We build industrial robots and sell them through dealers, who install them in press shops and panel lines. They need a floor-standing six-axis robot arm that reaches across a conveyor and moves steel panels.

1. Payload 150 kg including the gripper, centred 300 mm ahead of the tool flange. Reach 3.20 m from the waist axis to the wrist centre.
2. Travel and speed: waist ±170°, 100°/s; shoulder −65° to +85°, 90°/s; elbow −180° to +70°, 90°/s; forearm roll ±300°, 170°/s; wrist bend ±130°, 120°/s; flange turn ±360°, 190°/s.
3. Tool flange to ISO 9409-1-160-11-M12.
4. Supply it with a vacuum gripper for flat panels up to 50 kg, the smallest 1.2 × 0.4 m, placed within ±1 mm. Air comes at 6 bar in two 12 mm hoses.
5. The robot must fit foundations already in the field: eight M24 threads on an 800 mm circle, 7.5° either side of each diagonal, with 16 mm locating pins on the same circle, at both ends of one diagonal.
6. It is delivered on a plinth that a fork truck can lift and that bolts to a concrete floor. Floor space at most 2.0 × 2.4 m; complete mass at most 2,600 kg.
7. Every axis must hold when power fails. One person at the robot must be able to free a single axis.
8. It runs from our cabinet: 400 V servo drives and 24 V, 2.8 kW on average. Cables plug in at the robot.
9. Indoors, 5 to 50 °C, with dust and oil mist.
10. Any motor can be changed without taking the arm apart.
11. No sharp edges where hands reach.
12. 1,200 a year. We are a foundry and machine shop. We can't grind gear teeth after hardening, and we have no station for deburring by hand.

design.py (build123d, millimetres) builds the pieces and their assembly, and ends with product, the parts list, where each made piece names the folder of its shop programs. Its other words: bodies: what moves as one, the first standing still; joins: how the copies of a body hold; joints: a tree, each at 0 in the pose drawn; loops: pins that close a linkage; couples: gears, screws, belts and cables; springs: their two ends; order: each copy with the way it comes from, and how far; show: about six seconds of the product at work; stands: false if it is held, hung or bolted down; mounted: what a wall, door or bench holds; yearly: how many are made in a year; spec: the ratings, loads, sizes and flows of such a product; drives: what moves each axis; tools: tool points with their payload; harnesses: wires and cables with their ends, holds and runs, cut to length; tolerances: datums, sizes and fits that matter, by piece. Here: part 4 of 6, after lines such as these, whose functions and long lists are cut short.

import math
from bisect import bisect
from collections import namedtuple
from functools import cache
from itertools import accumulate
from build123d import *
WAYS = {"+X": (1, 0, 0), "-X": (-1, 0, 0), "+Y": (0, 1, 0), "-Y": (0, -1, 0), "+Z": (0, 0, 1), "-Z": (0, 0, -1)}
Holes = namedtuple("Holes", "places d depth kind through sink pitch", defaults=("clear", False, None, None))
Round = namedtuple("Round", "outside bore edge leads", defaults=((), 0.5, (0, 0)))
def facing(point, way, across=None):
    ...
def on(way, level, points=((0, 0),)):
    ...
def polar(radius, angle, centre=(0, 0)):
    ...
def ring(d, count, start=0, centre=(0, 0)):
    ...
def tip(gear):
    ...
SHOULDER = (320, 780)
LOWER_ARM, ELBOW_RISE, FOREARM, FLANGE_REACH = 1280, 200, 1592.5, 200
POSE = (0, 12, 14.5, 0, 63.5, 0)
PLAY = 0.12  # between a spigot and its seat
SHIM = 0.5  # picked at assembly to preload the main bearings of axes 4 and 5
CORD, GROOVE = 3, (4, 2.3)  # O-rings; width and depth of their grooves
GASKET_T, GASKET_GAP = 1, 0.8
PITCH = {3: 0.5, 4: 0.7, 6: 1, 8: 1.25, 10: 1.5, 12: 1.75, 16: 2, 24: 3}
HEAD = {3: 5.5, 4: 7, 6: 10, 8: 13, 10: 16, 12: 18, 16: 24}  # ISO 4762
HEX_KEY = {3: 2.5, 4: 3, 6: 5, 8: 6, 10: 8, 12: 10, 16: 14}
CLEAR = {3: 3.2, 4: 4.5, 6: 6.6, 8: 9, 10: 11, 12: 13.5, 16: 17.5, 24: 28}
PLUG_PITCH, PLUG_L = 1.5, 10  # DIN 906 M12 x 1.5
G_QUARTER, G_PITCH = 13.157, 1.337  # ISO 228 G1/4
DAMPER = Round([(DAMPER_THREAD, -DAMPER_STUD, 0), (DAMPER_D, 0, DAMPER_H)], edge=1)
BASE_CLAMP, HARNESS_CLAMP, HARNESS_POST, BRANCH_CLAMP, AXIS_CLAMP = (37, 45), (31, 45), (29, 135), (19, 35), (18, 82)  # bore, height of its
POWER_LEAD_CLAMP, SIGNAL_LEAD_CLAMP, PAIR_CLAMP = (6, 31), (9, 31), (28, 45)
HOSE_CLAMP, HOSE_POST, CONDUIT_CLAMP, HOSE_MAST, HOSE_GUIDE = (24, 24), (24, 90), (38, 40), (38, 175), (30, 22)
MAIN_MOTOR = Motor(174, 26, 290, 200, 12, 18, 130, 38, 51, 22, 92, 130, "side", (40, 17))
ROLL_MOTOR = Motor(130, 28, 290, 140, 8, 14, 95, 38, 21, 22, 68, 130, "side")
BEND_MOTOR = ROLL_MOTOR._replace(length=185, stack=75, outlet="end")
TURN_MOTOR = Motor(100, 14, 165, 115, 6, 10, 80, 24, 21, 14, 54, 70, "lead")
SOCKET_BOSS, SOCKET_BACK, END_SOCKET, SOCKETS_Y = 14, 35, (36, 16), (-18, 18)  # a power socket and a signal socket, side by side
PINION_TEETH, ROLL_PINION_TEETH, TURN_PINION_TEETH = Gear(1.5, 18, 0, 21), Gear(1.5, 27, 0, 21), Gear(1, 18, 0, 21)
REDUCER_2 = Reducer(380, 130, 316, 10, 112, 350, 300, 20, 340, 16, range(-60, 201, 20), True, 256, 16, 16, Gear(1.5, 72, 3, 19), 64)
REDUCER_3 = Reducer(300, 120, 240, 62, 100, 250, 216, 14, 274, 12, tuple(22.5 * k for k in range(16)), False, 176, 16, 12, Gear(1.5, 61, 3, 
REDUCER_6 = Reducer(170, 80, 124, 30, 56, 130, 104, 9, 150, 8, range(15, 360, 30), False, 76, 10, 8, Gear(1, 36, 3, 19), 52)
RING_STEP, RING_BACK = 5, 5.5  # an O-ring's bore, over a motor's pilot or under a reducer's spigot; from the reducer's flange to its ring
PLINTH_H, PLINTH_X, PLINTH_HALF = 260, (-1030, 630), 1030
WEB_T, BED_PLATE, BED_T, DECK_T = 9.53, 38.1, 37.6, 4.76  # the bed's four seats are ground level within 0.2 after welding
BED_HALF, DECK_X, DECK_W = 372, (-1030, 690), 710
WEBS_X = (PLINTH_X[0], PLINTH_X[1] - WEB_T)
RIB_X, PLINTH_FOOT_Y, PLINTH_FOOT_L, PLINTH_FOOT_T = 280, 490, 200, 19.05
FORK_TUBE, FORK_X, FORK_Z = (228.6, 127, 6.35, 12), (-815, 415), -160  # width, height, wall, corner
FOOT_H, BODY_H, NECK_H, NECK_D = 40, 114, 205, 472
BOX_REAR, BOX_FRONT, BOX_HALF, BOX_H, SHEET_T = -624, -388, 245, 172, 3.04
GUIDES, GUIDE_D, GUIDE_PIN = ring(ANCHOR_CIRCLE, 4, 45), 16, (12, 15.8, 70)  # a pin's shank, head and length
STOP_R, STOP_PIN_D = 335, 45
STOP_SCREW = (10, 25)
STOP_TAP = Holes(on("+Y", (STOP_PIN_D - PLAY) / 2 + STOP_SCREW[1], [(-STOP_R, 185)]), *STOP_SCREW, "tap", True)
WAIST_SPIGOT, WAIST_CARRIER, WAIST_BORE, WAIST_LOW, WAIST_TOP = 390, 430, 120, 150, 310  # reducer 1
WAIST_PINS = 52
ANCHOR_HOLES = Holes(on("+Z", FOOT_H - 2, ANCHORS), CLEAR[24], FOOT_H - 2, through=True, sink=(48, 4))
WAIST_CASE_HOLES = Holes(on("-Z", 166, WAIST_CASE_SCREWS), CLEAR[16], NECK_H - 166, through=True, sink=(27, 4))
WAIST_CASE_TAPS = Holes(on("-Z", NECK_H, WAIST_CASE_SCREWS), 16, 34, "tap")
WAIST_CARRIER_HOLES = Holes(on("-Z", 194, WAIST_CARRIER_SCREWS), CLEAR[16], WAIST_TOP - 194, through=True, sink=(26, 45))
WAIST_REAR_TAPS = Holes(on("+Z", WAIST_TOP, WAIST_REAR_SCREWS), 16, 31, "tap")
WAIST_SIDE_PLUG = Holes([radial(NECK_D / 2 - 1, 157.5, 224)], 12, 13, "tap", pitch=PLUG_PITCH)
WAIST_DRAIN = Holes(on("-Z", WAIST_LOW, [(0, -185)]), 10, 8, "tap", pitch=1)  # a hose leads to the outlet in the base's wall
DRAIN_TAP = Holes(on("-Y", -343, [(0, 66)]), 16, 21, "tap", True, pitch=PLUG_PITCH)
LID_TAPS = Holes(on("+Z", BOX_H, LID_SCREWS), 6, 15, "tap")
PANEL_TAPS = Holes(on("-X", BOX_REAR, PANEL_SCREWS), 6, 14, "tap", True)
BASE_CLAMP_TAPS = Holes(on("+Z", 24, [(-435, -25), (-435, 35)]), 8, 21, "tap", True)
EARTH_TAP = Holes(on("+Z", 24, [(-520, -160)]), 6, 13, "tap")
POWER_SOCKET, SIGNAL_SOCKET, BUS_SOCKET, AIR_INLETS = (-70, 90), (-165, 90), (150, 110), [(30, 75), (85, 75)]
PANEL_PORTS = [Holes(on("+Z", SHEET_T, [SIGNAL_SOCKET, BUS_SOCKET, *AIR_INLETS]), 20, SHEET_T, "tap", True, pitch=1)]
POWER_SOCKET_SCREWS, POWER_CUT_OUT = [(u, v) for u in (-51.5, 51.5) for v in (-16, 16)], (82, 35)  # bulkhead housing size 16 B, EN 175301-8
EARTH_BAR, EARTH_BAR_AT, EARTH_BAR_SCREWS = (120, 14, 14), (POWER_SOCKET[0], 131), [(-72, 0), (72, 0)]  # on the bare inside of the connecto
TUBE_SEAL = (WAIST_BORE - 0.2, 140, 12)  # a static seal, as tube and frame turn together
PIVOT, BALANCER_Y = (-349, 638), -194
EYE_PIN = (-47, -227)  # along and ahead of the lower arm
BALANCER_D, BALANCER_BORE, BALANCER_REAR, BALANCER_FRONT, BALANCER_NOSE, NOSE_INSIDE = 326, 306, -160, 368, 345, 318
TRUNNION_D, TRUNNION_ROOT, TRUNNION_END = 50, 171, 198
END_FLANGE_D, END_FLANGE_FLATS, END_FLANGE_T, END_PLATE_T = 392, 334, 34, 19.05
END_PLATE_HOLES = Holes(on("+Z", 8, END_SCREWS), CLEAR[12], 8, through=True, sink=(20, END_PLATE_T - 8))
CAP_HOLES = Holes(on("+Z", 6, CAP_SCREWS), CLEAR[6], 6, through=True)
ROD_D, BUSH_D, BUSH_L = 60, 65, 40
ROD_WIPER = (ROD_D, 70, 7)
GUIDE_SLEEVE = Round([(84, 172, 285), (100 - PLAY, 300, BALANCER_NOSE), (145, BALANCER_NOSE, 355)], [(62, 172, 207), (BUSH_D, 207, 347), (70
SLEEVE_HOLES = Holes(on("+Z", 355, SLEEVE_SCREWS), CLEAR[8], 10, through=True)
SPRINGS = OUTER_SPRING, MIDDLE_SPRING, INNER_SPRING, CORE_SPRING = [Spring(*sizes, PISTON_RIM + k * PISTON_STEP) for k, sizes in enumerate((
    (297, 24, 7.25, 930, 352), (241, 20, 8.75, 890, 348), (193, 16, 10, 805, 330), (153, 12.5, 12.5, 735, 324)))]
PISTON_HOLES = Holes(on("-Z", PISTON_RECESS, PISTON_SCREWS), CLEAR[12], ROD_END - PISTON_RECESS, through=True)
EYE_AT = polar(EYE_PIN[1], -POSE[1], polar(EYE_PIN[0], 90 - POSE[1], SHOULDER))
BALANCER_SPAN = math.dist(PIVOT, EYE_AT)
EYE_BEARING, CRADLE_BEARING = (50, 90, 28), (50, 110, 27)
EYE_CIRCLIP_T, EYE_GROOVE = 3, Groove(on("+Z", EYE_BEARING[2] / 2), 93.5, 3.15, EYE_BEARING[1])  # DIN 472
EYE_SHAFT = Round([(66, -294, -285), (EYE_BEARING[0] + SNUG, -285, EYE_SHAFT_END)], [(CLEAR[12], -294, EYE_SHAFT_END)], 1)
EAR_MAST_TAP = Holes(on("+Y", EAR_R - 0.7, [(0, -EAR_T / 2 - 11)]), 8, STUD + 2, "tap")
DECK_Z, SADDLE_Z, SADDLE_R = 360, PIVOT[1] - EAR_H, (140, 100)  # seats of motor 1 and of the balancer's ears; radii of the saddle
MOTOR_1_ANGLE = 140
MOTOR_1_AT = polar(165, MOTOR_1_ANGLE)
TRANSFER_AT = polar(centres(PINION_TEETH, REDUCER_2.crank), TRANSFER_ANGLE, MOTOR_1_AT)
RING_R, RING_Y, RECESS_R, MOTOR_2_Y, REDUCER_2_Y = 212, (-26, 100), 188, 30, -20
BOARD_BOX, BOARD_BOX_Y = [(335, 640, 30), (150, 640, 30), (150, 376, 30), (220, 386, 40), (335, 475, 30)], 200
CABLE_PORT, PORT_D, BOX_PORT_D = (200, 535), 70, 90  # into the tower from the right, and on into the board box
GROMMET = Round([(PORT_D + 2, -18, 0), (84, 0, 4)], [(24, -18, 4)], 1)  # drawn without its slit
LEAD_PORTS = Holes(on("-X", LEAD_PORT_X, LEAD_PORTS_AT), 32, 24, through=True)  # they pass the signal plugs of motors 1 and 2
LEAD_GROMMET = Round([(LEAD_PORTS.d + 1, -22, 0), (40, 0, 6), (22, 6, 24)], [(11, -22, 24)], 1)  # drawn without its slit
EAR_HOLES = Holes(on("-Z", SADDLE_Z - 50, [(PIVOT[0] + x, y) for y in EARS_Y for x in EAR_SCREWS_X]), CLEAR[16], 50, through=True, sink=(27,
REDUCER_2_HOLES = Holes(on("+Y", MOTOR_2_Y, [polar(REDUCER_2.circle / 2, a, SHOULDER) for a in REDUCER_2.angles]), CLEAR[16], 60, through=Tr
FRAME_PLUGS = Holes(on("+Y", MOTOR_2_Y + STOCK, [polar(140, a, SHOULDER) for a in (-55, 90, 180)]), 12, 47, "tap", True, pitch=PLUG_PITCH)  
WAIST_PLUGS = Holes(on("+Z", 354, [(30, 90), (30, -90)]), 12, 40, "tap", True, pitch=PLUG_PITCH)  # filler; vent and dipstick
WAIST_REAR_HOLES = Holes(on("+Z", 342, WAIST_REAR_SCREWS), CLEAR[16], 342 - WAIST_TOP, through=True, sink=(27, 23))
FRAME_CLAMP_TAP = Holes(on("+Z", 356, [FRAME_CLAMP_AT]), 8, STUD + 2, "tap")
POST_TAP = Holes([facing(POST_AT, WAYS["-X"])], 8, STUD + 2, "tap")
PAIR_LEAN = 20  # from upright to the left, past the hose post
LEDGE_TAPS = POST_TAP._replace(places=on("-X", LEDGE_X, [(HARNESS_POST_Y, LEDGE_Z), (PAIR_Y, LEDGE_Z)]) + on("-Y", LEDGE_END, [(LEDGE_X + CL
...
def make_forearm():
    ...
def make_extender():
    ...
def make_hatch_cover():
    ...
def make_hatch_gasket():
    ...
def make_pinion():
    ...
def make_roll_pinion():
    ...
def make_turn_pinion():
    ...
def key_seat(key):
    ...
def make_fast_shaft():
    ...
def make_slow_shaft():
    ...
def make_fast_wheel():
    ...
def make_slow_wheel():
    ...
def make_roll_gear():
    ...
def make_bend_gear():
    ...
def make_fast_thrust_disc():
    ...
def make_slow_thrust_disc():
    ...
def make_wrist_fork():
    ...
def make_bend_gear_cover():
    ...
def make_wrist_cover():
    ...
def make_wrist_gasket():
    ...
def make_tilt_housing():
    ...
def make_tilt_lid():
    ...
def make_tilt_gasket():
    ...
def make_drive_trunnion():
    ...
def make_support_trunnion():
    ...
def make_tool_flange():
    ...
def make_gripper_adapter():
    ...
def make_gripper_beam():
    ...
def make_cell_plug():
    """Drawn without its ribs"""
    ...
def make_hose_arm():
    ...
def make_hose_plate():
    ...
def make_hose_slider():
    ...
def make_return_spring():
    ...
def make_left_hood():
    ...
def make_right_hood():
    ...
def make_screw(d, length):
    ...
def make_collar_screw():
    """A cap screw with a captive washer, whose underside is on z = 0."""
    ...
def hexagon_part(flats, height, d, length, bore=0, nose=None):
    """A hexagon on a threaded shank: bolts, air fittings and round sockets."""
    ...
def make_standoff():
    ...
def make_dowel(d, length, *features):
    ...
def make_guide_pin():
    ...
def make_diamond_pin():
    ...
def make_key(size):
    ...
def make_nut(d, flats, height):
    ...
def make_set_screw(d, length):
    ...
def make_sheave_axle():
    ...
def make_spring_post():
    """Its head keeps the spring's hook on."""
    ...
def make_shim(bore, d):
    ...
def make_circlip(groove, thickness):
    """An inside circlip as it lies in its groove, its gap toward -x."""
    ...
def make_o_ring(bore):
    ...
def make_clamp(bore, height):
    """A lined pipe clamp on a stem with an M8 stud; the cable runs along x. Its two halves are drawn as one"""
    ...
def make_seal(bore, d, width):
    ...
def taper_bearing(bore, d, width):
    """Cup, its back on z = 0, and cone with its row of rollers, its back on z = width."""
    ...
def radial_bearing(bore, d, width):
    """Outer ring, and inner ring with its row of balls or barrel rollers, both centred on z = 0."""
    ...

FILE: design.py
def motor_parts(m):
    """Case, wound stator, rotor, brake and resolver of a servo motor. Its flange lies on z = 0 and its shaft points up."""
    front, room = -m.flange - 14, m.side - 16
    back = front - m.stack
    brake, tail = back - 14, 8 - m.length
    resolver = brake - 0.5 * (brake - tail)
    with BuildPart() as case:
        with BuildSketch():
            RectangleRounded(m.side, m.side, m.corner)
        extrude(amount=-m.length)
        chamfer(case.edges().group_by(Axis.Z)[0], m.side / 30)
        with BuildSketch(Plane.XY.offset(-m.flange)), PolarLocations(m.circle / 2 + 15, 4, 45):
            SlotCenterToCenter(30, HEAD[m.screw] + 4)
        extrude(amount=-m.length, mode=Mode.SUBTRACT)
        with BuildSketch(Plane.XY.offset(front)), PolarLocations(m.side / 2, 4), GridLocations(0, 0.4 * m.side, 1, 2):
            Rectangle(6, m.side / 18)
        extrude(amount=-0.55 * m.length, mode=Mode.SUBTRACT)
        with BuildSketch(Plane.XY.offset(1.7 * SOCKET_BACK - m.length)):  # seam of the rear cover
            Rectangle(m.side + 2, m.side + 2)
            RectangleRounded(m.side - 2, m.side - 2, m.corner - 1, mode=Mode.SUBTRACT)
        extrude(amount=1.5, mode=Mode.SUBTRACT)
        Cylinder((m.pilot - PLAY) / 2, 4, align=UP)
        with BuildSketch(Plane.XY.offset(-m.length)), PolarLocations(0.36 * m.side, 4, 45):  # sunk screw heads of the rear cover
            Circle(HEAD[4] / 2 + 1)
            Circle(HEAD[4] / 2, mode=Mode.SUBTRACT)
            RegularPolygon(HEX_KEY[4] / 2, 6, major_radius=False)
        extrude(amount=3, mode=Mode.SUBTRACT)
        if m.outlet == "side":
            add([rod(size + 3, m.side / 2 - 2, m.side / 2 + SOCKET_BOSS, shaft_at("+X", (y, SOCKET_BACK - m.length))) for y, size in zip(SOCKETS_Y, m.sockets)])
        if m.outlet == "end":
            with Locations((END_SOCKET[0], 0, 2 - m.length)):
                Box(20, 2 * (SOCKETS_Y[1] + END_SOCKET[1]), 2 * END_SOCKET[1] + 2, align=(Align.MIN, Align.CENTER, Align.MAX))
        machine(Holes(motor_screws(m), CLEAR[m.screw], m.flange, through=True))
        hollow(rod(room, tail, -m.flange), rod(m.shaft + 0.06, -m.flange, 4),
               sleeve(m.pilot + RING_STEP + CORD - GROOVE[0], m.pilot + RING_STEP + CORD + GROOVE[0], GROOVE[1]).moved(Pos(0, 0, -GROOVE[1])))
    with BuildPart() as stator:
        add(turned(Round([(room - 12, back - 11, back), (room, back, front), (room - 12, front, front + 11)], [(m.rotor + 1.5, back - 11, front + 11)], 1)))
    with BuildPart() as rotor:
        add(turned(Round([(m.shaft / 2, tail + 3, resolver), (m.shaft, resolver, brake + 0.1), (m.shaft + 8, brake + 0.1, back), (m.rotor, back, front), (m.shaft + 8, front, -m.flange - 0.1), (m.shaft, -m.flange - 0.1, m.reach)])))
        hollow(spun([(0, m.reach - 38), (m.bore / 2, m.reach - 38), (m.bore / 2, m.reach - 0.6), (m.bore / 2 + 0.6, m.reach), (0, m.reach)]))
    return (case.part, stator.part, rotor.part, round_piece(Round([(room, resolver + 2, brake)], [(m.shaft + 0.06, resolver + 2, brake)])),
            round_piece(Round([(52, tail, resolver - 2)], [(m.shaft / 2 + 0.6, tail, resolver - 2)])))


def motor_screws(m):
    return on("-Z", -m.flange, ring(m.circle, 4, 45))


def reducer_case_holes(r):
    points = [polar(r.circle / 2, a) for a in r.angles]
    return Holes(on("-Z", r.seat, points), r.screw, 34, "tap") if r.tapped else Holes(on("+Z", r.flange, points), CLEAR[r.screw], r.flange - r.seat, through=True)


def reducer_output_taps(r):
    return Holes(on("+Z", r.length, ring(r.out_circle, r.out_count)), r.out_screw, 2 * r.out_screw, "tap")


def crank_sizes(r):
    """Distance from the axis, journal diameter and far end of a reducer's cranks."""
    return r.crank.module * (r.crank.teeth + PINION_TEETH.teeth) / 2, r.bore / 10, r.length - 2.6 * r.out_screw


def reducer_crank(r):
    _, d, end = crank_sizes(r)
    return round_piece(Round([(tip(r.crank), r.crank.z0, r.crank.z1), (d, r.crank.z1, 34), (1.4 * d, 34, end - 8), (d, end - 8, end)]), teeth=r.crank)


def crank_room(r):
    _, d, end = crank_sizes(r)
    return turned(Round([(d + 0.06, 0, 33.9), (1.4 * d + 0.06, 33.9, end - 7.9), (d + 0.06, end - 7.9, end + 0.5)], edge=0))


def ball_row(d, ball, z):
    return Solid.make_torus(d / 2, ball / 2).moved(Pos(0, 0, z))


def ring_groove(d, z):
    return sleeve(d - 2 * GROOVE[1], d, GROOVE[0]).moved(Pos(0, 0, z - GROOVE[0] / 2))


def reducer_parts(r):
    """Case, carrier with its two rows of main-bearing balls, and crank of a cycloidal reducer."""
    rows = (28 + r.ball / 2, r.length - 14 - r.ball / 2)
    with BuildPart() as case:
        add(turned(Round([(r.spigot - PLAY, 0, r.seat), (r.d, r.seat, r.flange), (r.nose, r.flange, r.length - 8)], [(r.bore, 0, r.length - 8)], 1)))
        hollow(*[ball_row(r.bore, r.ball + 0.06, z) for z in rows], ring_groove(r.spigot, r.seat - RING_BACK))
        machine(reducer_case_holes(r))
    with BuildPart() as carrier:
        add(turned(Round([(r.bore - 1 - PLAY, 24, r.length)], edge=1)))
        add([ball_row(r.bore, r.ball, z) for z in rows])
        hollow(*[crank_room(r).moved(Pos(*at)) for at in ring(2 * crank_sizes(r)[0], 3)], rod(r.bore / 5, 20, r.length - 12))
        machine(reducer_output_taps(r), *[CARRIER_DOWEL_HOLE] * (r == REDUCER_6))
    return case.part, carrier.part, reducer_crank(r)


def waist_reducer_parts():
    bore, ball, rows = 350, 20, (170, 246)
    with BuildPart() as case:
        add(turned(Round([(WAIST_SPIGOT - PLAY, WAIST_LOW, NECK_H), (NECK_D - 2, NECK_H, 250), (440, 250, 266)], [(bore, WAIST_LOW, 266)], 1)))
        hollow(*[ball_row(bore, ball + 0.06, z) for z in rows])
        machine(WAIST_CASE_TAPS, WAIST_DRAIN, WAIST_SIDE_PLUG)
        machine(Holes(WAIST_DRAIN.places, 6, 19), Holes(WAIST_SIDE_PLUG.places, 6, 62))
    with BuildPart() as carrier:
        add(turned(Round([(bore - 1, WAIST_LOW, 268), (WAIST_CARRIER - PLAY, 268, WAIST_TOP)], [(WAIST_BORE, WAIST_LOW, WAIST_TOP)], 1)))
        add([ball_row(bore, ball, z) for z in rows])
        transfer = on("-Z", WAIST_TOP, [TRANSFER_AT])[0]
        hollow(rod(tip(REDUCER_2.crank) + 3, 0, 24, transfer), crank_room(REDUCER_2).moved(transfer), rod(41, WAIST_TOP - 24, WAIST_TOP, Pos(*MOTOR_1_AT)))
        hollow(ring_groove(WAIST_CARRIER, WAIST_TOP - RING_BACK))
        machine(WAIST_CARRIER_HOLES, WAIST_REAR_TAPS)
    return case.part, carrier.part


def lugged_box(size, lugs, hole, foot):
    """A unit in a case, on a foot with screw holes: battery, ejector, regulator, power socket."""
    with BuildPart() as unit:
        Box(*size, align=UP)
        fillet(unit.edges().filter_by(Axis.Z), 4)
        with BuildSketch():
            RectangleRounded(*[max(2 * max(p[k] for p in lugs) + 2 * hole, 20) for k in (0, 1)], 3)
            with Locations(*lugs):
                Circle(hole / 2, mode=Mode.SUBTRACT)
        extrude(amount=foot)
    return unit.part


def make_power_socket():
    with BuildPart() as socket:
        add(lugged_box((88, 44, 28), POWER_SOCKET_SCREWS, CLEAR[4], 5))
        Box(76, 34, 20, align=DOWN)
        with Locations((0, 0, 10)):
            Box(78, 34, 20, align=UP, mode=Mode.SUBTRACT)
    return socket.part


def make_ejector():
    with BuildPart() as ejector:
        add(lugged_box(EJECTOR, EJECTOR_SCREWS, CLEAR[6], 10))
        add(rod(30, 0, EJECTOR[1] / 2 + 45, shaft_at("+Y", (40, 60))))  # silencer
    return ejector.part


def make_regulator():
    with BuildPart() as regulator:
        add(lugged_box(REGULATOR, REGULATOR_SCREWS, CLEAR[6], 10))
        add(turned(Round([(44, 10, REGULATOR[2] + 40)], edge=4)))  # knob
    return regulator.part


def make_suction_cup():
    with BuildPart() as cup:
        add(hexagon_part(22, 10, G_QUARTER, 10, 6))
        add(spun([(3, 10), (20, 10), (24, 20), (CUP_D / 2, CUP_H - 2), (CUP_D / 2, CUP_H), (22, 26), (3, 26)]))
    return cup.part


# ================================================================ where the links stand
BASE = Pos(0, 0, PLINTH_H) * Rot(0, 0, 180)
FRAME = BASE * Rot(0, 0, POSE[0])
LOWER = FRAME * Pos(SHOULDER[0], 0, SHOULDER[1]) * Rot(0, POSE[1], 0)
ARM = LOWER * facing((0, 0, 0), WAYS["+Y"], WAYS["+Z"])
ELBOW = LOWER * Pos(0, 0, LOWER_ARM) * Rot(0, POSE[2], 0)
FORE = ELBOW * Pos(0, 0, ELBOW_RISE) * Rot(POSE[3], 0, 0)
TUBE = FORE * Rot(0, 90, 0)
EXTENSION = TUBE * Pos(0, 0, FOREARM_END) * Rot(0, 0, -90)
HATCH = EXTENSION * on("+X", HATCH_X, [HATCH_AT])[0]
WRIST = FORE * Pos(FOREARM, 0, 0)
TILT = WRIST * Rot(0, 90 + POSE[4], 0)
DISC = TILT * Rot(0, 0, POSE[5])
TOOL = DISC * Pos(0, 0, FLANGE_REACH)
GRIPPER = TOOL * Pos(0, 0, ADAPTER_END)
HOSE_ARM = TOOL * Rot(0, 0, HOSE_ARM_ANGLE)
BALANCER = FRAME * Pos(PIVOT[0], BALANCER_Y, PIVOT[1]) * Rot(0, math.degrees(math.atan2(EYE_AT[0] - PIVOT[0], EYE_AT[1] - PIVOT[1])), 0)
PULL = BALANCER * Pos(0, 0, BALANCER_SPAN)
EYE = PULL * facing((0, 0, 0), WAYS["+Y"], WAYS["+Z"])
END_PLATE = BALANCER * on("-Z", BALANCER_REAR)[0]
EARS = [FRAME * facing((PIVOT[0], BALANCER_Y + side * TRUNNION_ROOT, PIVOT[1]), (0, -side, 0), (side, 0, 0)) for side in (1, -1)]
PANEL_AT = BASE * on("+X", BOX_REAR - GASKET_GAP - SHEET_T)[0]
BOARD_COVER = FRAME * on("-Y", BOARD_BOX_Y + GASKET_GAP + BOARD_COVER_T)[0]
BOARDS = {size: BOARD_COVER * Pos(*at, BOARD_COVER_T + STANDOFF_H) for size, at in ((BRAKE_BOARD, BRAKE_BOARD_AT), (MEASURING_BOARD, MEASURING_BOARD_AT))}
STORE = ELBOW * on("-Y", HOSE_PLATE_Y + HOSE_PLATE_T)[0]
SLIDE = STORE * SLIDE_LINE
SLIDER = SLIDE * Pos(0, 0, -SLIDE_PLAY - HOSE_PLATE_T)
SHEAVE_AT, SLIDER_SCREW_AT = [SLIDER * place * Pos(0, 0, SLIDE_BUSH.outside[1][2]) for place in SLIDER_TAPS[0].places]
POWER_INLET, SIGNAL_INLET, BUS_INLET = [PANEL_AT * p for p in on("-Z", 0, [POWER_SOCKET, SIGNAL_SOCKET, BUS_SOCKET])]
EARTH_BAR_PLACE = PANEL_AT * Pos(*EARTH_BAR_AT, SHEET_T)
EJECTOR_PLACE, REGULATOR_PLACE = [STORE * p for p in on("-Z", 0, [EJECTOR_AT, REGULATOR_AT])]

MOTORS = [MAIN_MOTOR, MAIN_MOTOR, MAIN_MOTOR, ROLL_MOTOR, BEND_MOTOR, TURN_MOTOR]
MOTOR_AT = [
    FRAME * on("-Z", DECK_Z, [MOTOR_1_AT])[0] * Rot(0, 0, 90 - MOTOR_1_ANGLE),
    FRAME * on("-Y", MOTOR_2_Y, [SHOULDER])[0] * Rot(0, 0, 180),
    ELBOW * on("-Y", MOTOR_3_Y)[0],
    ELBOW * facing((ROLL_FLOOR + CASE_FLOOR, *ROLL_MOTOR_AT), WAYS["-X"], WAYS["-Z"]),
    WRIST * on("-Y", -FORK_GAP, [BEND_MOTOR_AT])[0],
    TILT * Pos(0, 0, MOTOR_6_Z) * Rot(0, 0, 90),
]
MOTOR_RINGS = [place * Pos(0, 0, -GROOVE[1] / 2) for place in MOTOR_AT]
CASE_AT = {2: FRAME * on("-Y", REDUCER_2_Y, [SHOULDER])[0], 3: ELBOW * on("-Y", REDUCER_3_Y)[0], 6: TILT * Pos(0, 0, REDUCER_6_Z)}
CARRIER_AT = {2: LOWER * on("-Y", REDUCER_2_Y)[0], 3: LOWER * on("-Y", REDUCER_3_Y, [(0, LOWER_ARM)])[0], 6: DISC * Pos(0, 0, REDUCER_6_Z)}
REDUCERS = {2: REDUCER_2, 3: REDUCER_3, 6: REDUCER_6}


def meshed(mate, mate_teeth, place, teeth):
    """A gear's place, turned until its teeth lie in the gaps of its mate."""
    seen = Plane(mate.inverse() * place)
    toward, turn = (math.degrees(math.atan2(v.Y, v.X)) for v in (seen.origin, seen.x_dir))
    return place * Rot(0, 0, toward + 180 + (180 + toward * mate_teeth.teeth) / teeth.teeth - turn)


def spur_train(floor, gear, motor, pinion):
    """Places of the output gear, the slow shaft, the fast shaft and the motor's pinion."""
    slow = meshed(floor[0], gear, floor[1], SLOW_PINION_TEETH)
    fast = meshed(slow, SLOW_WHEEL_TEETH, floor[2], FAST_PINION_TEETH)
    return floor[0], slow, fast, meshed(fast, FAST_WHEEL_TEETH, motor, pinion)


PINION_AT = [place * Pos(0, 0, motor.reach) for place, motor in zip(MOTOR_AT, MOTORS)]
ROLL_TRAIN = spur_train([ELBOW * p for p in on("-X", ROLL_FLOOR, [ROLL_AT, ROLL_SLOW_AT, ROLL_FAST_AT])], ROLL_GEAR_TEETH, PINION_AT[3], ROLL_PINION_TEETH)
BEND_TRAIN = spur_train([link * p for link, p in zip((TILT, WRIST, WRIST), on("-Y", BEND_FLOOR, [(0, 0), BEND_SLOW_AT, BEND_FAST_AT]))], BEND_GEAR_TEETH, PINION_AT[4], PINION_TEETH)
SLOW_AT, FAST_AT = [ROLL_TRAIN[1], BEND_TRAIN[1]], [ROLL_TRAIN[2], BEND_TRAIN[2]]
SHAFT_ENDS = [Pos(0, 0, -SLOW_BEARING[2]), on("-Z", SHAFT_SPAN + SLOW_BEARING[2])[0]]
CRANK_AT = {axis: [meshed(PINION_AT[axis - 1], PINION_TEETH, CARRIER_AT[axis] * Pos(*at), r.crank) for at in ring(2 * crank_sizes(r)[0], 3)] for axis, r in REDUCERS.items()}
TRANSFER = meshed(PINION_AT[0], PINION_TEETH, FRAME * on("-Z", WAIST_TOP, [TRANSFER_AT])[0], REDUCER_2.crank)

def at_holes(link, holes, lift=0):
    return [link * place * Pos(0, 0, lift) for place in holes.places]


def clamp_at(link, seat, run):
    """A clamp on its seat, turned so that the cable runs along a direction of the link."""
    return link * facing(seat.position, tuple(Plane(seat).z_dir), run)


OIL_PORTS = [(BASE, WAIST_SIDE_PLUG), (FRAME, FRAME_PLUGS), (ELBOW, ELBOW_PLUGS), (ELBOW, ROLL_PLUGS), (WRIST, BEND_PLUGS), (TILT, TURN_PLUGS), (FRAME, WAIST_PLUGS), (ELBOW, ROLL_DRAIN)]
DRAIN_AT, OUTLET_AT = BASE * WAIST_DRAIN.places[0], BASE * DRAIN_TAP.places[0]
BASE_CLAMP_AT = clamp_at(BASE, BASE_CLAMP_TAPS.places[0], (1, 0, 0))
HARNESS_CLAMPS = [clamp_at(FRAME, FRAME_CLAMP_TAP.places[0], (0, -1, 0)), *[ARM * Pos(*p) for p in ARM_INNER_CLAMPS], clamp_at(ELBOW, ELBOW_TOP_TAPS.places[1], (0, 1, 0))]
WAIST_CLAMP, PAIR_CLAMP_AT, ARCH_CLAMP_AT = [clamp_at(FRAME, seat, run) for seat, run in zip(LEDGE_TAPS.places, ((0, 0, 1), (0, *polar(1, 90 - PAIR_LEAN)), (0, 0, -1)))]
CHEEK_CLAMPS = [clamp_at(WRIST, seat, (1, 0, 0)) for seat in CHEEK_CLAMP_TAPS.places]
EARTH_AT = BASE * EARTH_TAP.places[0]
GROMMET_AT = FRAME * on("-Y", RING_Y[0], [CABLE_PORT])[0]
LEAD_GROMMETS = at_holes(FRAME, LEAD_PORTS)
BRANCH_CLAMPS = [clamp_at(ELBOW, seat, run) for seat, run in zip(ROLL_COVER_TAPS.places, ((0, -1, 0), (0, -1, 0.6)))]
FOREARM_CLAMP = EXTENSION * facing((0, -AXIS_CLAMP_SEAT, AXIS_CLAMP_Z), WAYS["+Y"], WAYS["+Z"])
WRIST_GROMMET_AT = EXTENSION * on("-Z", BULKHEAD - 0.5)[0]
BASE_HOSE_CLAMP, STORE_CLAMP = clamp_at(BASE, BASE_CLAMP_TAPS.places[1], (1, 0, 0)), STORE * STORE_CLAMP_TAP.places[0]
HOSE_GUIDE_AT = STORE * HOSE_GUIDE_TAP.places[0] * Rot(0, 0, SLIDE_ANGLE)
CONDUIT_CLAMPS = [
    *[clamp_at(ARM, seat, (1, 0, 0)) for seat in ARM_HOSE_TAPS.places],
    clamp_at(ELBOW, ELBOW_TOP_TAPS.places[0], (0, 1, 0)),
    clamp_at(TUBE, FOREARM_HOSE_TAP.places[0], (0, 0, 1)),
    clamp_at(HOSE_ARM, HOSE_ARM_TAP.places[0], (0, 0, 1)),
]
POST_CLAMP = clamp_at(FRAME, POST_TAP.places[0], (0, 0, 1))
MAST_CLAMP = clamp_at(EARS[1], EAR_MAST_TAP.places[0], (0, 0, -1))


def copies(piece, places):
    return [place * piece for place in places]


if __name__ == "__main__":
    main_motor, roll_motor, bend_motor, turn_motor = (motor_parts(m) for m in MOTORS[2:])
    waist_case, waist_carrier = waist_reducer_parts()
    reducer = {axis: reducer_parts(r) for axis, r in REDUCERS.items()}
    cradle_bearing = radial_bearing(*CRADLE_BEARING)
    eye_bearing = radial_bearing(*EYE_BEARING)
    rear_bearing = taper_bearing(*REAR_BEARING)
    front_bearing = taper_bearing(*FRONT_BEARING)
    slow_bearing = taper_bearing(*SLOW_BEARING)
    fast_bearing = taper_bearing(*FAST_BEARING)
    drive_bearing = taper_bearing(*DRIVE_BEARING)
    support_bearing = taper_bearing(*SUPPORT_BEARING)
    assembly = Compound(children=[
        *copies(make_plinth_side(), [BASE * on("-Y", y)[0] for y in (PLINTH_HALF, WEB_T - PLINTH_HALF)]),  # Plinth side
        *copies(make_plinth_web(), [BASE * on("+X", x)[0] for x in WEBS_X]),  # Plinth web
        *copies(make_plinth_rib(), [BASE * on("+X", x - WEB_T / 2)[0] for x in (RIB_X, -RIB_X)]),  # Plinth rib
        *copies(make_plinth_foot(), [BASE * Rot(0, 0, turn) * Pos(RIB_X, y, -PLINTH_H) for turn in (0, 180) for y in (PLINTH_FOOT_Y, -PLINTH_FOOT_Y)]),  # Plinth foot
        *copies(make_fork_tube(), [BASE * shaft_at("-Y", (x, FORK_Z)) for x in FORK_X]),  # Fork tube
        BASE * Pos(0, 0, -BED_T) * make_bed_plate(),  # Bed plate-1
        *copies(make_deck(), [BASE * Pos(0, side * (BED_HALF + DECK_W / 2), -DECK_T) for side in (1, -1)]),  # Deck
        BASE * make_base(),  # Base-1
        BASE * Pos(*GUIDES[0], -BED_T) * make_guide_pin(),  # Guide pin-1
        BASE * Pos(*GUIDES[2], -BED_T) * Rot(0, 0, 45) * make_diamond_pin(),  # Diamond pin-1
        *copies(sleeve(25, 44, 4), at_holes(BASE, ANCHOR_HOLES)),  # Anchor washer
        *copies(hexagon_part(36, 15, 24, 80), at_holes(BASE, ANCHOR_HOLES, 4)),  # Anchor bolt
        BASE * Pos(-STOP_R, 0, NECK_H) * make_stop_pin(),  # Stop pin-1
        BASE * STOP_TAP.places[0] * make_set_screw(*STOP_SCREW),  # Stop screw, thread lock-1
        EARTH_AT * hexagon_part(10, 5, 6, 10, nose=(6, 20)),  # Earth stud-1
        BASE * Pos(0, 0, BOX_H) * make_lid_gasket(),  # Lid gasket-1
        BASE * Pos(0, 0, BOX_H + GASKET_GAP) * make_box_lid(),  # Box lid-1
        *copies(make_screw(6, 12), at_holes(BASE, LID_TAPS, GASKET_GAP + SHEET_T)),  # Box lid screw
        BASE * on("+X", BOX_REAR - GASKET_T)[0] * make_connector_gasket(),  # Connector gasket-1
        PANEL_AT * make_connector_plate(),  # Connector plate-1
        *copies(make_screw(6, 12), at_holes(BASE, PANEL_TAPS, GASKET_GAP + SHEET_T)),  # Connector plate screw
        POWER_INLET * make_power_socket(),  # Power socket-1
        *copies(make_screw(4, 12), [POWER_INLET * Pos(*p, 5) for p in POWER_SOCKET_SCREWS]),  # Power socket screw
        *copies(hexagon_part(27, 5, 20, 14, nose=(23, 24)), [SIGNAL_INLET, BUS_INLET]),  # Round socket
        *copies(hexagon_part(24, 6, 20, 20, 8, (20, 28)), [PANEL_AT * p for p in on("-Z", 0, AIR_INLETS)]),  # Air inlet
        *copies(make_nut(4, 7, 3.2), [POWER_INLET * p for p in on("-Z", -SHEET_T, POWER_SOCKET_SCREWS)]),  # Power socket nut
        *copies(make_nut(20, 24, 5), at_holes(PANEL_AT, PANEL_PORTS[0])),  # Panel nut
        EARTH_BAR_PLACE * lugged_box(EARTH_BAR, EARTH_BAR_SCREWS, CLEAR[4], 4),  # Earth bar-1
        *copies(make_screw(4, 12), [EARTH_BAR_PLACE * p for p in on("-Z", -SHEET_T, EARTH_BAR_SCREWS)]),  # Earth bar screw
        *copies(make_nut(4, 7, 3.2), [EARTH_BAR_PLACE * Pos(*p, 4) for p in EARTH_BAR_SCREWS]),  # Earth bar nut
        BASE * waist_case,  # Reducer 1 case-1
        FRAME * waist_carrier,  # Reducer 1 carrier-1
        TRANSFER * reducer[2][2],  # Reducer 1 transfer gear-1
        *copies(make_screw(16, 70), at_holes(BASE, WAIST_CASE_HOLES)),  # Reducer 1 case screw
        *copies(make_screw(16, 140), at_holes(FRAME, WAIST_CARRIER_HOLES)),  # Reducer 1 carrier screw
        *copies(make_screw(16, 60), at_holes(FRAME, WAIST_REAR_HOLES)),  # Reducer 1 rear screw
        FRAME * Pos(0, 0, WAIST_TOP - RING_BACK) * make_o_ring(WAIST_CARRIER - RING_STEP),  # Reducer 1 O-ring-1
        DRAIN_AT * hexagon_part(13, 6, 10, 6, 6, (13, 20)),  # Drain fitting-1
        OUTLET_AT * hexagon_part(22, 6, 16, 32, nose=(18, 16)),  # Drain outlet-1
        FRAME * make_cable_tube(),  # Cable tube-1
        FRAME * on("-Z", 338)[0] * make_seal(*TUBE_SEAL),  # Cable tube seal-1
        FRAME * make_frame(),  # Frame-1
        *copies(main_motor[0], MOTOR_AT[:3]),  # Main motor case
        *copies(main_motor[1], MOTOR_AT[:3]),  # Main motor stator
        *copies(main_motor[2], MOTOR_AT[:3]),  # Main motor rotor
        *copies(main_motor[3], MOTOR_AT[:3]),  # Main motor brake
        *copies(main_motor[4], MOTOR_AT[:3]),  # Main motor resolver
        MOTOR_AT[3] * roll_motor[0],  # Roll motor case-1
        MOTOR_AT[3] * roll_motor[1],  # Roll motor stator-1
        MOTOR_AT[3] * roll_motor[2],  # Roll motor rotor-1
        MOTOR_AT[3] * roll_motor[3],  # Roll motor brake-1
        MOTOR_AT[3] * roll_motor[4],  # Roll motor resolver-1
        MOTOR_AT[4] * bend_motor[0],  # Bend motor case-1
        MOTOR_AT[4] * bend_motor[1],  # Bend motor stator-1
        MOTOR_AT[4] * bend_motor[2],  # Bend motor rotor-1
        MOTOR_AT[4] * bend_motor[3],  # Bend motor brake-1
        MOTOR_AT[4] * bend_motor[4],  # Bend motor resolver-1
        MOTOR_AT[5] * turn_motor[0],  # Turn motor case-1
        MOTOR_AT[5] * turn_motor[1],  # Turn motor stator-1
        MOTOR_AT[5] * turn_motor[2],  # Turn motor rotor-1
        MOTOR_AT[5] * turn_motor[3],  # Turn motor brake-1
        MOTOR_AT[5] * turn_motor[4],  # Turn motor resolver-1
        *copies(make_screw(12, 40), [place * p for place in MOTOR_AT[:3] for p in motor_screws(MAIN_MOTOR)]),  # Main motor screw
        *copies(make_screw(8, 25), [place * p for place in MOTOR_AT[3:5] for p in motor_screws(ROLL_MOTOR)]),  # Wrist motor screw
        *copies(make_screw(6, 20), [MOTOR_AT[5] * p for p in motor_screws(TURN_MOTOR)]),  # Turn motor screw
        *copies(make_o_ring(MAIN_MOTOR.pilot + RING_STEP), MOTOR_RINGS[:3]),  # Main motor O-ring
        *copies(make_o_ring(ROLL_MOTOR.pilot + RING_STEP), MOTOR_RINGS[3:5]),  # Wrist motor O-ring
        MOTOR_RINGS[5] * make_o_ring(TURN_MOTOR.pilot + RING_STEP),  # Turn motor O-ring-1
        *copies(make_pinion(), [*PINION_AT[:3], BEND_TRAIN[3]]),  # Pinion
        ROLL_TRAIN[3] * make_roll_pinion(),  # Roll pinion-1
        PINION_AT[5] * make_turn_pinion(),  # Turn pinion-1
        BOARD_COVER * make_board_cover(),  # Board cover-1
        FRAME * on("-Y", BOARD_BOX_Y + GASKET_T)[0] * make_board_gasket(),  # Board gasket-1
        *copies(make_screw(6, 16), at_holes(FRAME, BOARD_COVER_TAPS, GASKET_GAP + BOARD_COVER_T)),  # Board cover screw
        *copies(make_standoff(), [BOARD_COVER * Pos(*p, BOARD_COVER_T) for p in STANDOFFS]),  # Standoff
        BOARDS[BRAKE_BOARD] * make_brake_board(),  # Brake board-1
        BOARDS[MEASURING_BOARD] * make_measuring_board(),  # Measuring board-1
        *copies(make_screw(3, 6), [BOARD_COVER * Pos(*p, BOARD_COVER_T + STANDOFF_H + BOARD_T) for p in STANDOFFS]),  # Board screw
        *copies(round_piece(BUTTON), [BOARDS[BRAKE_BOARD] * p for p in on("-Z", 0, BUTTONS)]),  # Brake button
        BOARD_COVER * Pos(*BRAKE_BOARD_AT, -GASKET_T) * make_button_seal(),  # Button seal-1
        BOARD_COVER * Pos(*BRAKE_BOARD_AT, -GASKET_GAP - GUARD_T) * make_button_guard(),  # Button guard-1
        *copies(make_screw(4, 12), [BOARD_COVER * Pos(*BRAKE_BOARD_AT) * p for p in on("-Z", -GASKET_GAP - GUARD_T, GUARD_SCREWS)]),  # Button guard screw
        BOARD_COVER * Pos(*BATTERY_AT, BOARD_COVER_T) * lugged_box(BATTERY, BATTERY_SCREWS, CLEAR[4], BATTERY_FOOT),  # Backup battery-1
        *copies(make_screw(4, 12), [BOARD_COVER * Pos(*BATTERY_AT) * Pos(*p, BOARD_COVER_T + BATTERY_FOOT) for p in BATTERY_SCREWS]),  # Backup battery screw
        CASE_AT[2] * reducer[2][0],  # Reducer 2 case-1
        CARRIER_AT[2] * reducer[2][1],  # Reducer 2 carrier-1
        *copies(reducer[2][2], CRANK_AT[2]),  # Reducer 2 crank
        *copies(make_screw(16, 90), at_holes(FRAME, REDUCER_2_HOLES)),  # Reducer 2 case screw
        CASE_AT[2] * Pos(0, 0, REDUCER_2.seat - RING_BACK) * make_o_ring(REDUCER_2.spigot - RING_STEP),  # Reducer 2 O-ring-1
        ARM * make_lower_arm(),  # Lower arm-1
        *copies(make_screw(16, 60), at_holes(ARM, SHOULDER_HOLES)),  # Shoulder screw
        *copies(make_screw(16, 60), at_holes(ARM, ELBOW_HOLES)),  # Elbow screw
        *copies(round_piece(DAMPER), at_holes(FRAME, DAMPER_2_TAPS) + at_holes(ARM, DAMPER_3_TAPS)),  # Damper
        *copies(make_cradle_ear(), EARS),  # Cradle ear
        *copies(make_screw(16, 80), at_holes(FRAME, EAR_HOLES)),  # Cradle screw
        *copies(cradle_bearing[0], [ear * Pos(0, 0, -CRADLE_BEARING[2] / 2) for ear in EARS]),  # Cradle bearing outer ring
        *copies(cradle_bearing[1], [ear * Pos(0, 0, -CRADLE_BEARING[2] / 2) for ear in EARS]),  # Cradle bearing inner ring
        BALANCER * make_balancer_housing(),  # Balancer housing-1
        END_PLATE * make_end_plate(),  # End plate-1
        *copies(make_screw(12, 40), at_holes(END_PLATE, END_PLATE_HOLES)),  # End plate screw, thread lock
        END_PLATE * Pos(0, 0, END_PLATE_T) * make_rear_cap(),  # Rear cap-1
        *copies(make_screw(6, 16), at_holes(END_PLATE, CAP_HOLES, END_PLATE_T)),  # Rear cap screw
        BALANCER * make_guide_sleeve(),  # Guide sleeve-1
        *copies(make_screw(8, 25), at_holes(BALANCER, SLEEVE_HOLES)),  # Guide sleeve screw
        *copies(sleeve(ROD_D, BUSH_D, BUSH_L), [BALANCER * Pos(0, 0, z) for z in (GUIDE_SLEEVE.bore[1][1], GUIDE_SLEEVE.bore[1][2] - BUSH_L)]),  # Rod bush
        BALANCER * Pos(0, 0, GUIDE_SLEEVE.bore[2][1]) * make_seal(*ROD_WIPER),  # Rod wiper-1
        PULL * Pos(0, 0, OUTER_SPRING.seat) * make_outer_spring(),  # Outer spring-1
        PULL * Pos(0, 0, MIDDLE_SPRING.seat) * make_middle_spring(),  # Middle spring-1
        PULL * Pos(0, 0, INNER_SPRING.seat) * make_inner_spring(),  # Inner spring-1
        PULL * Pos(0, 0, CORE_SPRING.seat) * make_core_spring(),  # Core spring-1
        PULL * make_piston(),  # Piston-1
        *copies(make_screw(12, 50), at_holes(PULL, PISTON_HOLES)),  # Piston screw
        PULL * make_pull_rod(),  # Pull rod-1
        EYE * make_rod_eye(),  # Rod eye-1
        EYE * eye_bearing[0],  # Eye bearing outer ring-1
        EYE * eye_bearing[1],  # Eye bearing inner ring-1
        EYE * EYE_GROOVE.places[0] * make_circlip(EYE_GROOVE, EYE_CIRCLIP_T),  # Eye circlip-1
        ARM * Pos(*EYE_PIN) * make_eye_shaft(),  # Eye shaft-1
        ARM * Pos(*EYE_PIN, BALANCER_Y + EYE_BEARING[2] / 2) * make_eye_end_disc(),  # Eye end disc-1
        ARM * on("-Z", EYE_SHAFT.outside[0][1], [EYE_PIN])[0] * make_screw(12, 130),  # Eye screw, thread lock-1
        CASE_AT[3] * reducer[3][0],  # Reducer 3 case-1
        CARRIER_AT[3] * reducer[3][1],  # Reducer 3 carrier-1
        *copies(reducer[3][2], CRANK_AT[3]),  # Reducer 3 crank
        *copies(make_screw(12, 60), at_holes(CASE_AT[3], reducer_case_holes(REDUCER_3))),  # Reducer 3 case screw
        CASE_AT[3] * Pos(0, 0, REDUCER_3.seat - RING_BACK) * make_o_ring(REDUCER_3.spigot - RING_STEP),  # Reducer 3 O-ring-1
        ELBOW * make_elbow_housing(),  # Elbow housing-1
        TUBE * on("-Z", ROLL_FLOOR + SHIM + REAR_BEARING[2])[0] * rear_bearing[0],  # Rear bearing outer ring-1
        TUBE * on("-Z", ROLL_FLOOR + SHIM + REAR_BEARING[2])[0] * rear_bearing[1],  # Rear bearing inner ring-1
        TUBE * Pos(0, 0, FRONT_BEARING_X) * front_bearing[0],  # Front bearing outer ring-1
        TUBE * Pos(0, 0, FRONT_BEARING_X) * front_bearing[1],  # Front bearing inner ring-1
        TUBE * on("-Z", BARREL_END)[0] * make_seal(*FRONT_SEAL),  # Front seal-1
        TUBE * make_arm_shaft(),  # Arm shaft-1
        TUBE * make_wear_ring(),  # Wear ring-1
        TUBE * make_cable_sleeve(),  # Cable sleeve-1
        TUBE * Pos(0, 0, ROLL_FLOOR) * make_shim(*ROLL_SHIM),  # Roll shim-1
        ROLL_TRAIN[0] * make_roll_gear(),  # Roll gear-1
        *copies(make_screw(10, 35), at_holes(ROLL_TRAIN[0], ROLL_GEAR_HOLES)),  # Roll gear screw
        *copies(make_slow_shaft(), SLOW_AT),  # Slow shaft
        *copies(make_slow_wheel(), SLOW_AT),  # Slow wheel
        *copies(make_fast_shaft(), FAST_AT),  # Fast shaft
        *copies(make_fast_wheel(), FAST_AT),  # Fast wheel
        *copies(make_key(SLOW_KEY), [p * key_seat(SLOW_KEY) for p in SLOW_AT]),  # Slow key
        *copies(make_key(FAST_KEY), [p * key_seat(FAST_KEY) for p in FAST_AT]),  # Fast key
        *copies(slow_bearing[0], [p * end for p in SLOW_AT for end in SHAFT_ENDS]),  # Slow bearing outer ring
        *copies(slow_bearing[1], [p * end for p in SLOW_AT for end in SHAFT_ENDS]),  # Slow bearing inner ring
        *copies(fast_bearing[0], [p * end for p in FAST_AT for end in SHAFT_ENDS]),  # Fast bearing outer ring
        *copies(fast_bearing[1], [p * end for p in FAST_AT for end in SHAFT_ENDS]),  # Fast bearing inner ring
        ELBOW * make_roll_gear_cover(),  # Roll gear cover-1
        *copies(make_slow_thrust_disc(), [p * Pos(0, 0, THRUST_BACK - THRUST_T) for p in SLOW_AT]),  # Slow thrust disc
        *copies(make_fast_thrust_disc(), [p * Pos(0, 0, THRUST_BACK - THRUST_T) for p in FAST_AT]),  # Fast thrust disc
        *copies(make_set_screw(12, PLUG_L), [p * Pos(0, 0, THRUST_BACK + PLUG_L) for train in (ROLL_TRAIN, BEND_TRAIN) for p in train[1:3]]),  # Preload screw
        *copies(make_screw(6, 20), at_holes(ELBOW, ROLL_COVER_HOLES)),  # Roll cover screw
        TUBE * Pos(0, 0, ROLL_COVER_REAR + 6) * make_seal(*SLEEVE_SEAL),  # Cable sleeve seal-1
        *copies(make_dowel(6, 18), [ELBOW * p for p in on("-X", ROLL_SPLIT + 9, ROLL_DOWELS)] + [WRIST * p for p in on("-Y", BEND_SPLIT + 9, BEND_DOWELS)]),  # Cover dowel
        TUBE * make_forearm(),  # Forearm-1
        *copies(make_collar_screw(), at_holes(TUBE, FOREARM_HOLES)),  # Forearm screw
        EXTENSION * make_extender(),  # Extender-1

        *copies(make_dowel(*COLLAR_DOWEL), [p for link, holes in zip((TUBE, TUBE, EXTENSION), (*FOREARM_DOWELS, EXTENDER_DOWELS[1])) for p in at_holes(link, holes, -COLLAR_DOWEL[1] / 2)]),  # Collar dowel
        HATCH * make_hatch_gasket(),  # Hatch gasket-1
        HATCH * Pos(0, 0, GASKET_GAP) * make_hatch_cover(),  # Hatch cover-1
        *copies(make_screw(6, 12), at_holes(EXTENSION, HATCH_TAPS, GASKET_GAP + SHEET_T)),  # Hatch screw
        WRIST_GROMMET_AT * round_piece(WRIST_GROMMET),  # Wrist grommet-1
        *copies(make_collar_screw(), at_holes(EXTENSION, EXTENDER_HOLES[0])),  # Extender screw
        *copies(make_collar_screw(), at_holes(EXTENSION, EXTENDER_HOLES[1])),  # Wrist screw
        WRIST * make_wrist_fork(),  # Wrist fork-1
        WRIST * make_bend_gear_cover(),  # Bend gear cover-1
        *copies(make_screw(6, 50), at_holes(WRIST, BEND_COVER_HOLES)),  # Bend cover screw
        WRIST * Pos(0, GASKET_GAP, 0) * make_wrist_cover(),  # Wrist cover-1
        WRIST * on("-Y", CABLE_SPLIT + GASKET_T)[0] * make_wrist_gasket(),  # Wrist gasket-1
        *copies(make_screw(6, 20), at_holes(WRIST, WRIST_COVER_HOLES, GASKET_GAP)),  # Wrist cover screw
        *copies(make_screw(8, 12), at_holes(WRIST, FORK_FIXTURE_TAPS)),  # Blanking screw
        WRIST * on("-Y", DRIVE_BEARING_Y)[0] * drive_bearing[0],  # Drive bearing outer ring-1
        WRIST * on("-Y", DRIVE_BEARING_Y)[0] * drive_bearing[1],  # Drive bearing inner ring-1
        WRIST * on("+Y", SUPPORT_BEARING_Y)[0] * support_bearing[0],  # Support bearing outer ring-1
        WRIST * on("+Y", SUPPORT_BEARING_Y)[0] * support_bearing[1],  # Support bearing inner ring-1
        WRIST * on("-Y", -FORK_GAP)[0] * make_seal(*BEND_SEAL),  # Trunnion seal-1
        WRIST * on("+Y", FORK_GAP)[0] * make_seal(*SUPPORT_SEAL),  # Support seal-1
        WRIST * on("-Y", SUPPORT_BOSS)[0] * make_seal(*COLLAR_SEAL),  # Collar seal-1
        *copies(round_piece(BLANKING_PLUG), at_holes(WRIST, PLUG_ACCESS)),  # Blanking plug
        TILT * make_tilt_housing(),  # Tilt housing-1
        TILT * shaft_at("-Y") * make_drive_trunnion(),  # Drive trunnion-1
        BEND_TRAIN[0] * make_bend_gear(),  # Bend gear-1
        *copies(make_screw(10, 80), at_holes(BEND_TRAIN[0], BEND_GEAR_HOLES)),  # Bend gear screw
        *copies(make_dowel(BEND_DOWEL[0] + 0.01, BEND_DOWEL[1], DOWEL_PULLER), [TILT * p for p in on("-Y", BEND_DOWEL_SUNK - DRIVE_SEAT, BEND_GEAR_DOWELS)]),  # Bend gear dowel
        TILT * shaft_at("+Y") * make_support_trunnion(),  # Support trunnion-1
        TILT * on("-Y", SUPPORT_COLLAR)[0] * make_shim(*BEND_SHIM),  # Bend shim-1
        *copies(make_screw(8, 50), at_holes(TILT * shaft_at("+Y"), SUPPORT_HOLES)),  # Support screw
        TILT * Pos(0, 0, TILT_REAR - GASKET_GAP - SHEET_T) * make_tilt_lid(),  # Tilt lid-1
        TILT * Pos(0, 0, TILT_REAR - GASKET_T) * make_tilt_gasket(),  # Tilt gasket-1
        *copies(make_screw(6, 12), [TILT * p for p in on("-Z", TILT_REAR - GASKET_GAP - SHEET_T, TILT_LID_SCREWS)]),  # Tilt lid screw
        CASE_AT[6] * reducer[6][0],  # Reducer 6 case-1
        CARRIER_AT[6] * reducer[6][1],  # Reducer 6 carrier-1
        *copies(reducer[6][2], CRANK_AT[6]),  # Reducer 6 crank
        *copies(make_screw(8, 40), at_holes(CASE_AT[6], reducer_case_holes(REDUCER_6))),  # Reducer 6 case screw
        CASE_AT[6] * Pos(0, 0, REDUCER_6.seat - RING_BACK) * make_o_ring(REDUCER_6.spigot - RING_STEP),  # Reducer 6 O-ring-1
        DISC * make_tool_flange(),  # Tool flange-1
        DISC * Pos(*DISC_DOWEL_AT[0], DISC_SEAT - DISC_DOWEL[1] / 2) * make_dowel(*DISC_DOWEL),  # Tool flange dowel-1
        *copies(make_screw(10, 25), at_holes(DISC, DISC_HOLES)),  # Tool flange screw, thread lock
        TOOL * Pos(*TOOL_CIRCLE[0], -11) * make_dowel(12, 32),  # Tool pin-1
        HOSE_ARM * make_hose_arm(),  # Hose arm-1
        TOOL * make_gripper_adapter(),  # Gripper adapter-1
        *copies(make_screw(12, 40), at_holes(TOOL, ADAPTER_HOLES)),  # Adapter screw
        GRIPPER * make_gripper_beam(),  # Gripper beam-1
        *copies(make_screw(10, 65), at_holes(GRIPPER, BEAM_HOLES)),  # Beam screw
        *copies(make_suction_cup(), at_holes(GRIPPER, CUP_TAPS)),  # Suction cup
        *copies(hexagon_part(19, 8, G_QUARTER, 9, 8, (18, 26)), at_holes(GRIPPER, INLET_TAPS)),  # Gripper fitting
        *copies(make_set_screw(12, PLUG_L), [p for end in BEAM_PLUGS for p in at_holes(GRIPPER, end)]),  # Channel plug
        *copies(make_cell_plug(), [GRIPPER * place for place in CELL_MOUTHS]),  # Cell plug
        *copies(make_set_screw(12, PLUG_L), [p for link, holes in OIL_PORTS for p in at_holes(link, holes)]),  # Oil plug
        BASE_CLAMP_AT * make_clamp(*BASE_CLAMP),  # Base clamp-1
        *copies(make_clamp(*HARNESS_CLAMP), HARNESS_CLAMPS),  # Harness clamp
        WAIST_CLAMP * make_clamp(*HARNESS_POST),  # Harness post-1
        *copies(round_piece(LEAD_GROMMET), LEAD_GROMMETS),  # Lead grommet
        GROMMET_AT * round_piece(GROMMET),  # Grommet-1
        CHEEK_CLAMPS[0] * make_clamp(*POWER_LEAD_CLAMP),  # Lead clamp-1
        CHEEK_CLAMPS[1] * make_clamp(*SIGNAL_LEAD_CLAMP),  # Signal lead clamp-1
        *copies(make_clamp(*BRANCH_CLAMP), BRANCH_CLAMPS),  # Branch clamp
        FOREARM_CLAMP * make_clamp(*AXIS_CLAMP),  # Forearm clamp-1
        *copies(make_clamp(*HOSE_CLAMP), [BASE_HOSE_CLAMP, STORE_CLAMP]),  # Hose clamp
        *copies(make_clamp(*CONDUIT_CLAMP), CONDUIT_CLAMPS),  # Conduit clamp
        POST_CLAMP * make_clamp(*HOSE_POST),  # Hose post-1
        *copies(make_clamp(*PAIR_CLAMP), [PAIR_CLAMP_AT, ARCH_CLAMP_AT]),  # Power cable clamp
        MAST_CLAMP * make_clamp(*HOSE_MAST),  # Hose mast-1
        *copies(make_nut(8, 13, 6.8), [clamp_seat * on("-Z", -wall)[0] for clamp_seat, wall in ((CONDUIT_CLAMPS[4], HOSE_ARM_T), (STORE_CLAMP, HOSE_PLATE_T), (HOSE_GUIDE_AT, HOSE_PLATE_T))]),  # Clamp nut
        STORE * make_hose_plate(),  # Hose plate-1
        *copies(make_screw(10, 25), [STORE * p for p in on("-Z", 0, HOSE_PLATE_SCREWS)]),  # Hose plate screw, thread lock
        HOSE_GUIDE_AT * make_clamp(*HOSE_GUIDE),  # Hose guide-1
        SLIDER * make_hose_slider(),  # Hose slider-1
        *copies(round_piece(SLIDE_BUSH), at_holes(SLIDER, SLIDER_TAPS[0])),  # Slide bush
        SLIDER_SCREW_AT * make_screw(10, 16),  # Slider screw, thread lock-1
        SHEAVE_AT * round_piece(SHEAVE),  # Hose sheave-1
        SHEAVE_AT * make_sheave_axle(),  # Sheave axle-1
        *copies(make_spring_post(), at_holes(STORE, SPRING_POST_TAP) + at_holes(SLIDER, SLIDER_TAPS[1])),  # Spring post
        SLIDE * on("+X", RETURN_SPRING.seat, [(0, RETURN_SPRING_Z)])[0] * make_return_spring(),  # Return spring-1
        STORE * make_left_hood(),  # Left hood-1
        STORE * Pos(0, 0, HOSE_PLATE_T) * make_right_hood(),  # Right hood-1
        EJECTOR_PLACE * make_ejector(),  # Vacuum ejector-1
        REGULATOR_PLACE * make_regulator(),  # Pressure regulator-1
        *copies(make_screw(6, 16), [place * Pos(*p, 10) for place, lugs in ((EJECTOR_PLACE, EJECTOR_SCREWS), (REGULATOR_PLACE, REGULATOR_SCREWS)) for p in lugs]),  # Valve screw
    ])

# ================================================================ the product
IRON, CAST_ALUMINIUM, ALUMINIUM = "ductile iron", "aluminium A356", "aluminium 6061-T6"
MILD, SHEET, STEEL, ALLOY, GEAR_STEEL = "mild steel S235", "steel DC01", "steel C45", "alloy steel 42CrMo4", "case-hardening steel 16MnCr5"
WHITE, BLUE, RED = "#e3e1da paint", "#1f3d55 paint", "#6b2133 fabric"
PINION_RATIO = {axis: r.crank.teeth / PINION_TEETH.teeth for axis, r in REDUCERS.items()}
# At the axes' top speeds the motors run at 3467, 3855, 3675, 3643, 3000 and 3325 rpm, where their windings give 309 to 344 V of the 400.
MOTOR_NAMES = [f"AC servo motor 400 V {kw} kW at {rpm} rpm, stall torque {torque} N m at {amps} A, with resolver, PTC and 24 V spring brake {brake} N m"
               for (kw, rpm, torque, brake), amps in zip(((5.9, 4000, 28, 60), (2.7, 4000, 13, 20), (1.9, 3300, 9, 16), (1.4, 3600, 6.5, 10)), MOTOR_AMPS[2:])]
REDUCER_NAMES = {
    1: f"hollow cycloidal reducer size 500 with main bearings and seals, ratio {PINION_RATIO[2] * WAIST_PINS:.0f}",
    **{axis: f"cycloidal reducer size {size} with main bearings and seals, ratio {1 + PINION_RATIO[axis] * REDUCERS[axis].pins:.0f}" for axis, size in ((2, 700), (3, 500), (6, 60))},
}


def point(place, *offset):
    return [round(v, 3) for v in (place * Pos(*offset) if offset else place).position]


def heading(place, *way):
    return [round(v, 6) for v in ((place * Pos(*(way or (0, 0, 1)))).position - place.position).normalized()]


def threads(holes):
    return [{"male": False, "d": holes.d, "pitch": pitch_of(holes), "from": point(p), "to": point(p, 0, 0, -holes.depth)} for p in holes.places]


def stud(d, length, pitch=None):
    return [{"male": True, "d": d, "pitch": pitch or PITCH[d], "from": [0, 0, 0], "to": [0, 0, -length]}]


def made(material, finish="steel", threads=None):
    return {"material": material, "finish": finish} | ({"threads": threads} if threads else {})


def standard(name):
    return {"bought": name, "finish": "steel" if "ISO2338" in name else "blackened steel" if "12.9" in name else "zinc steel"}
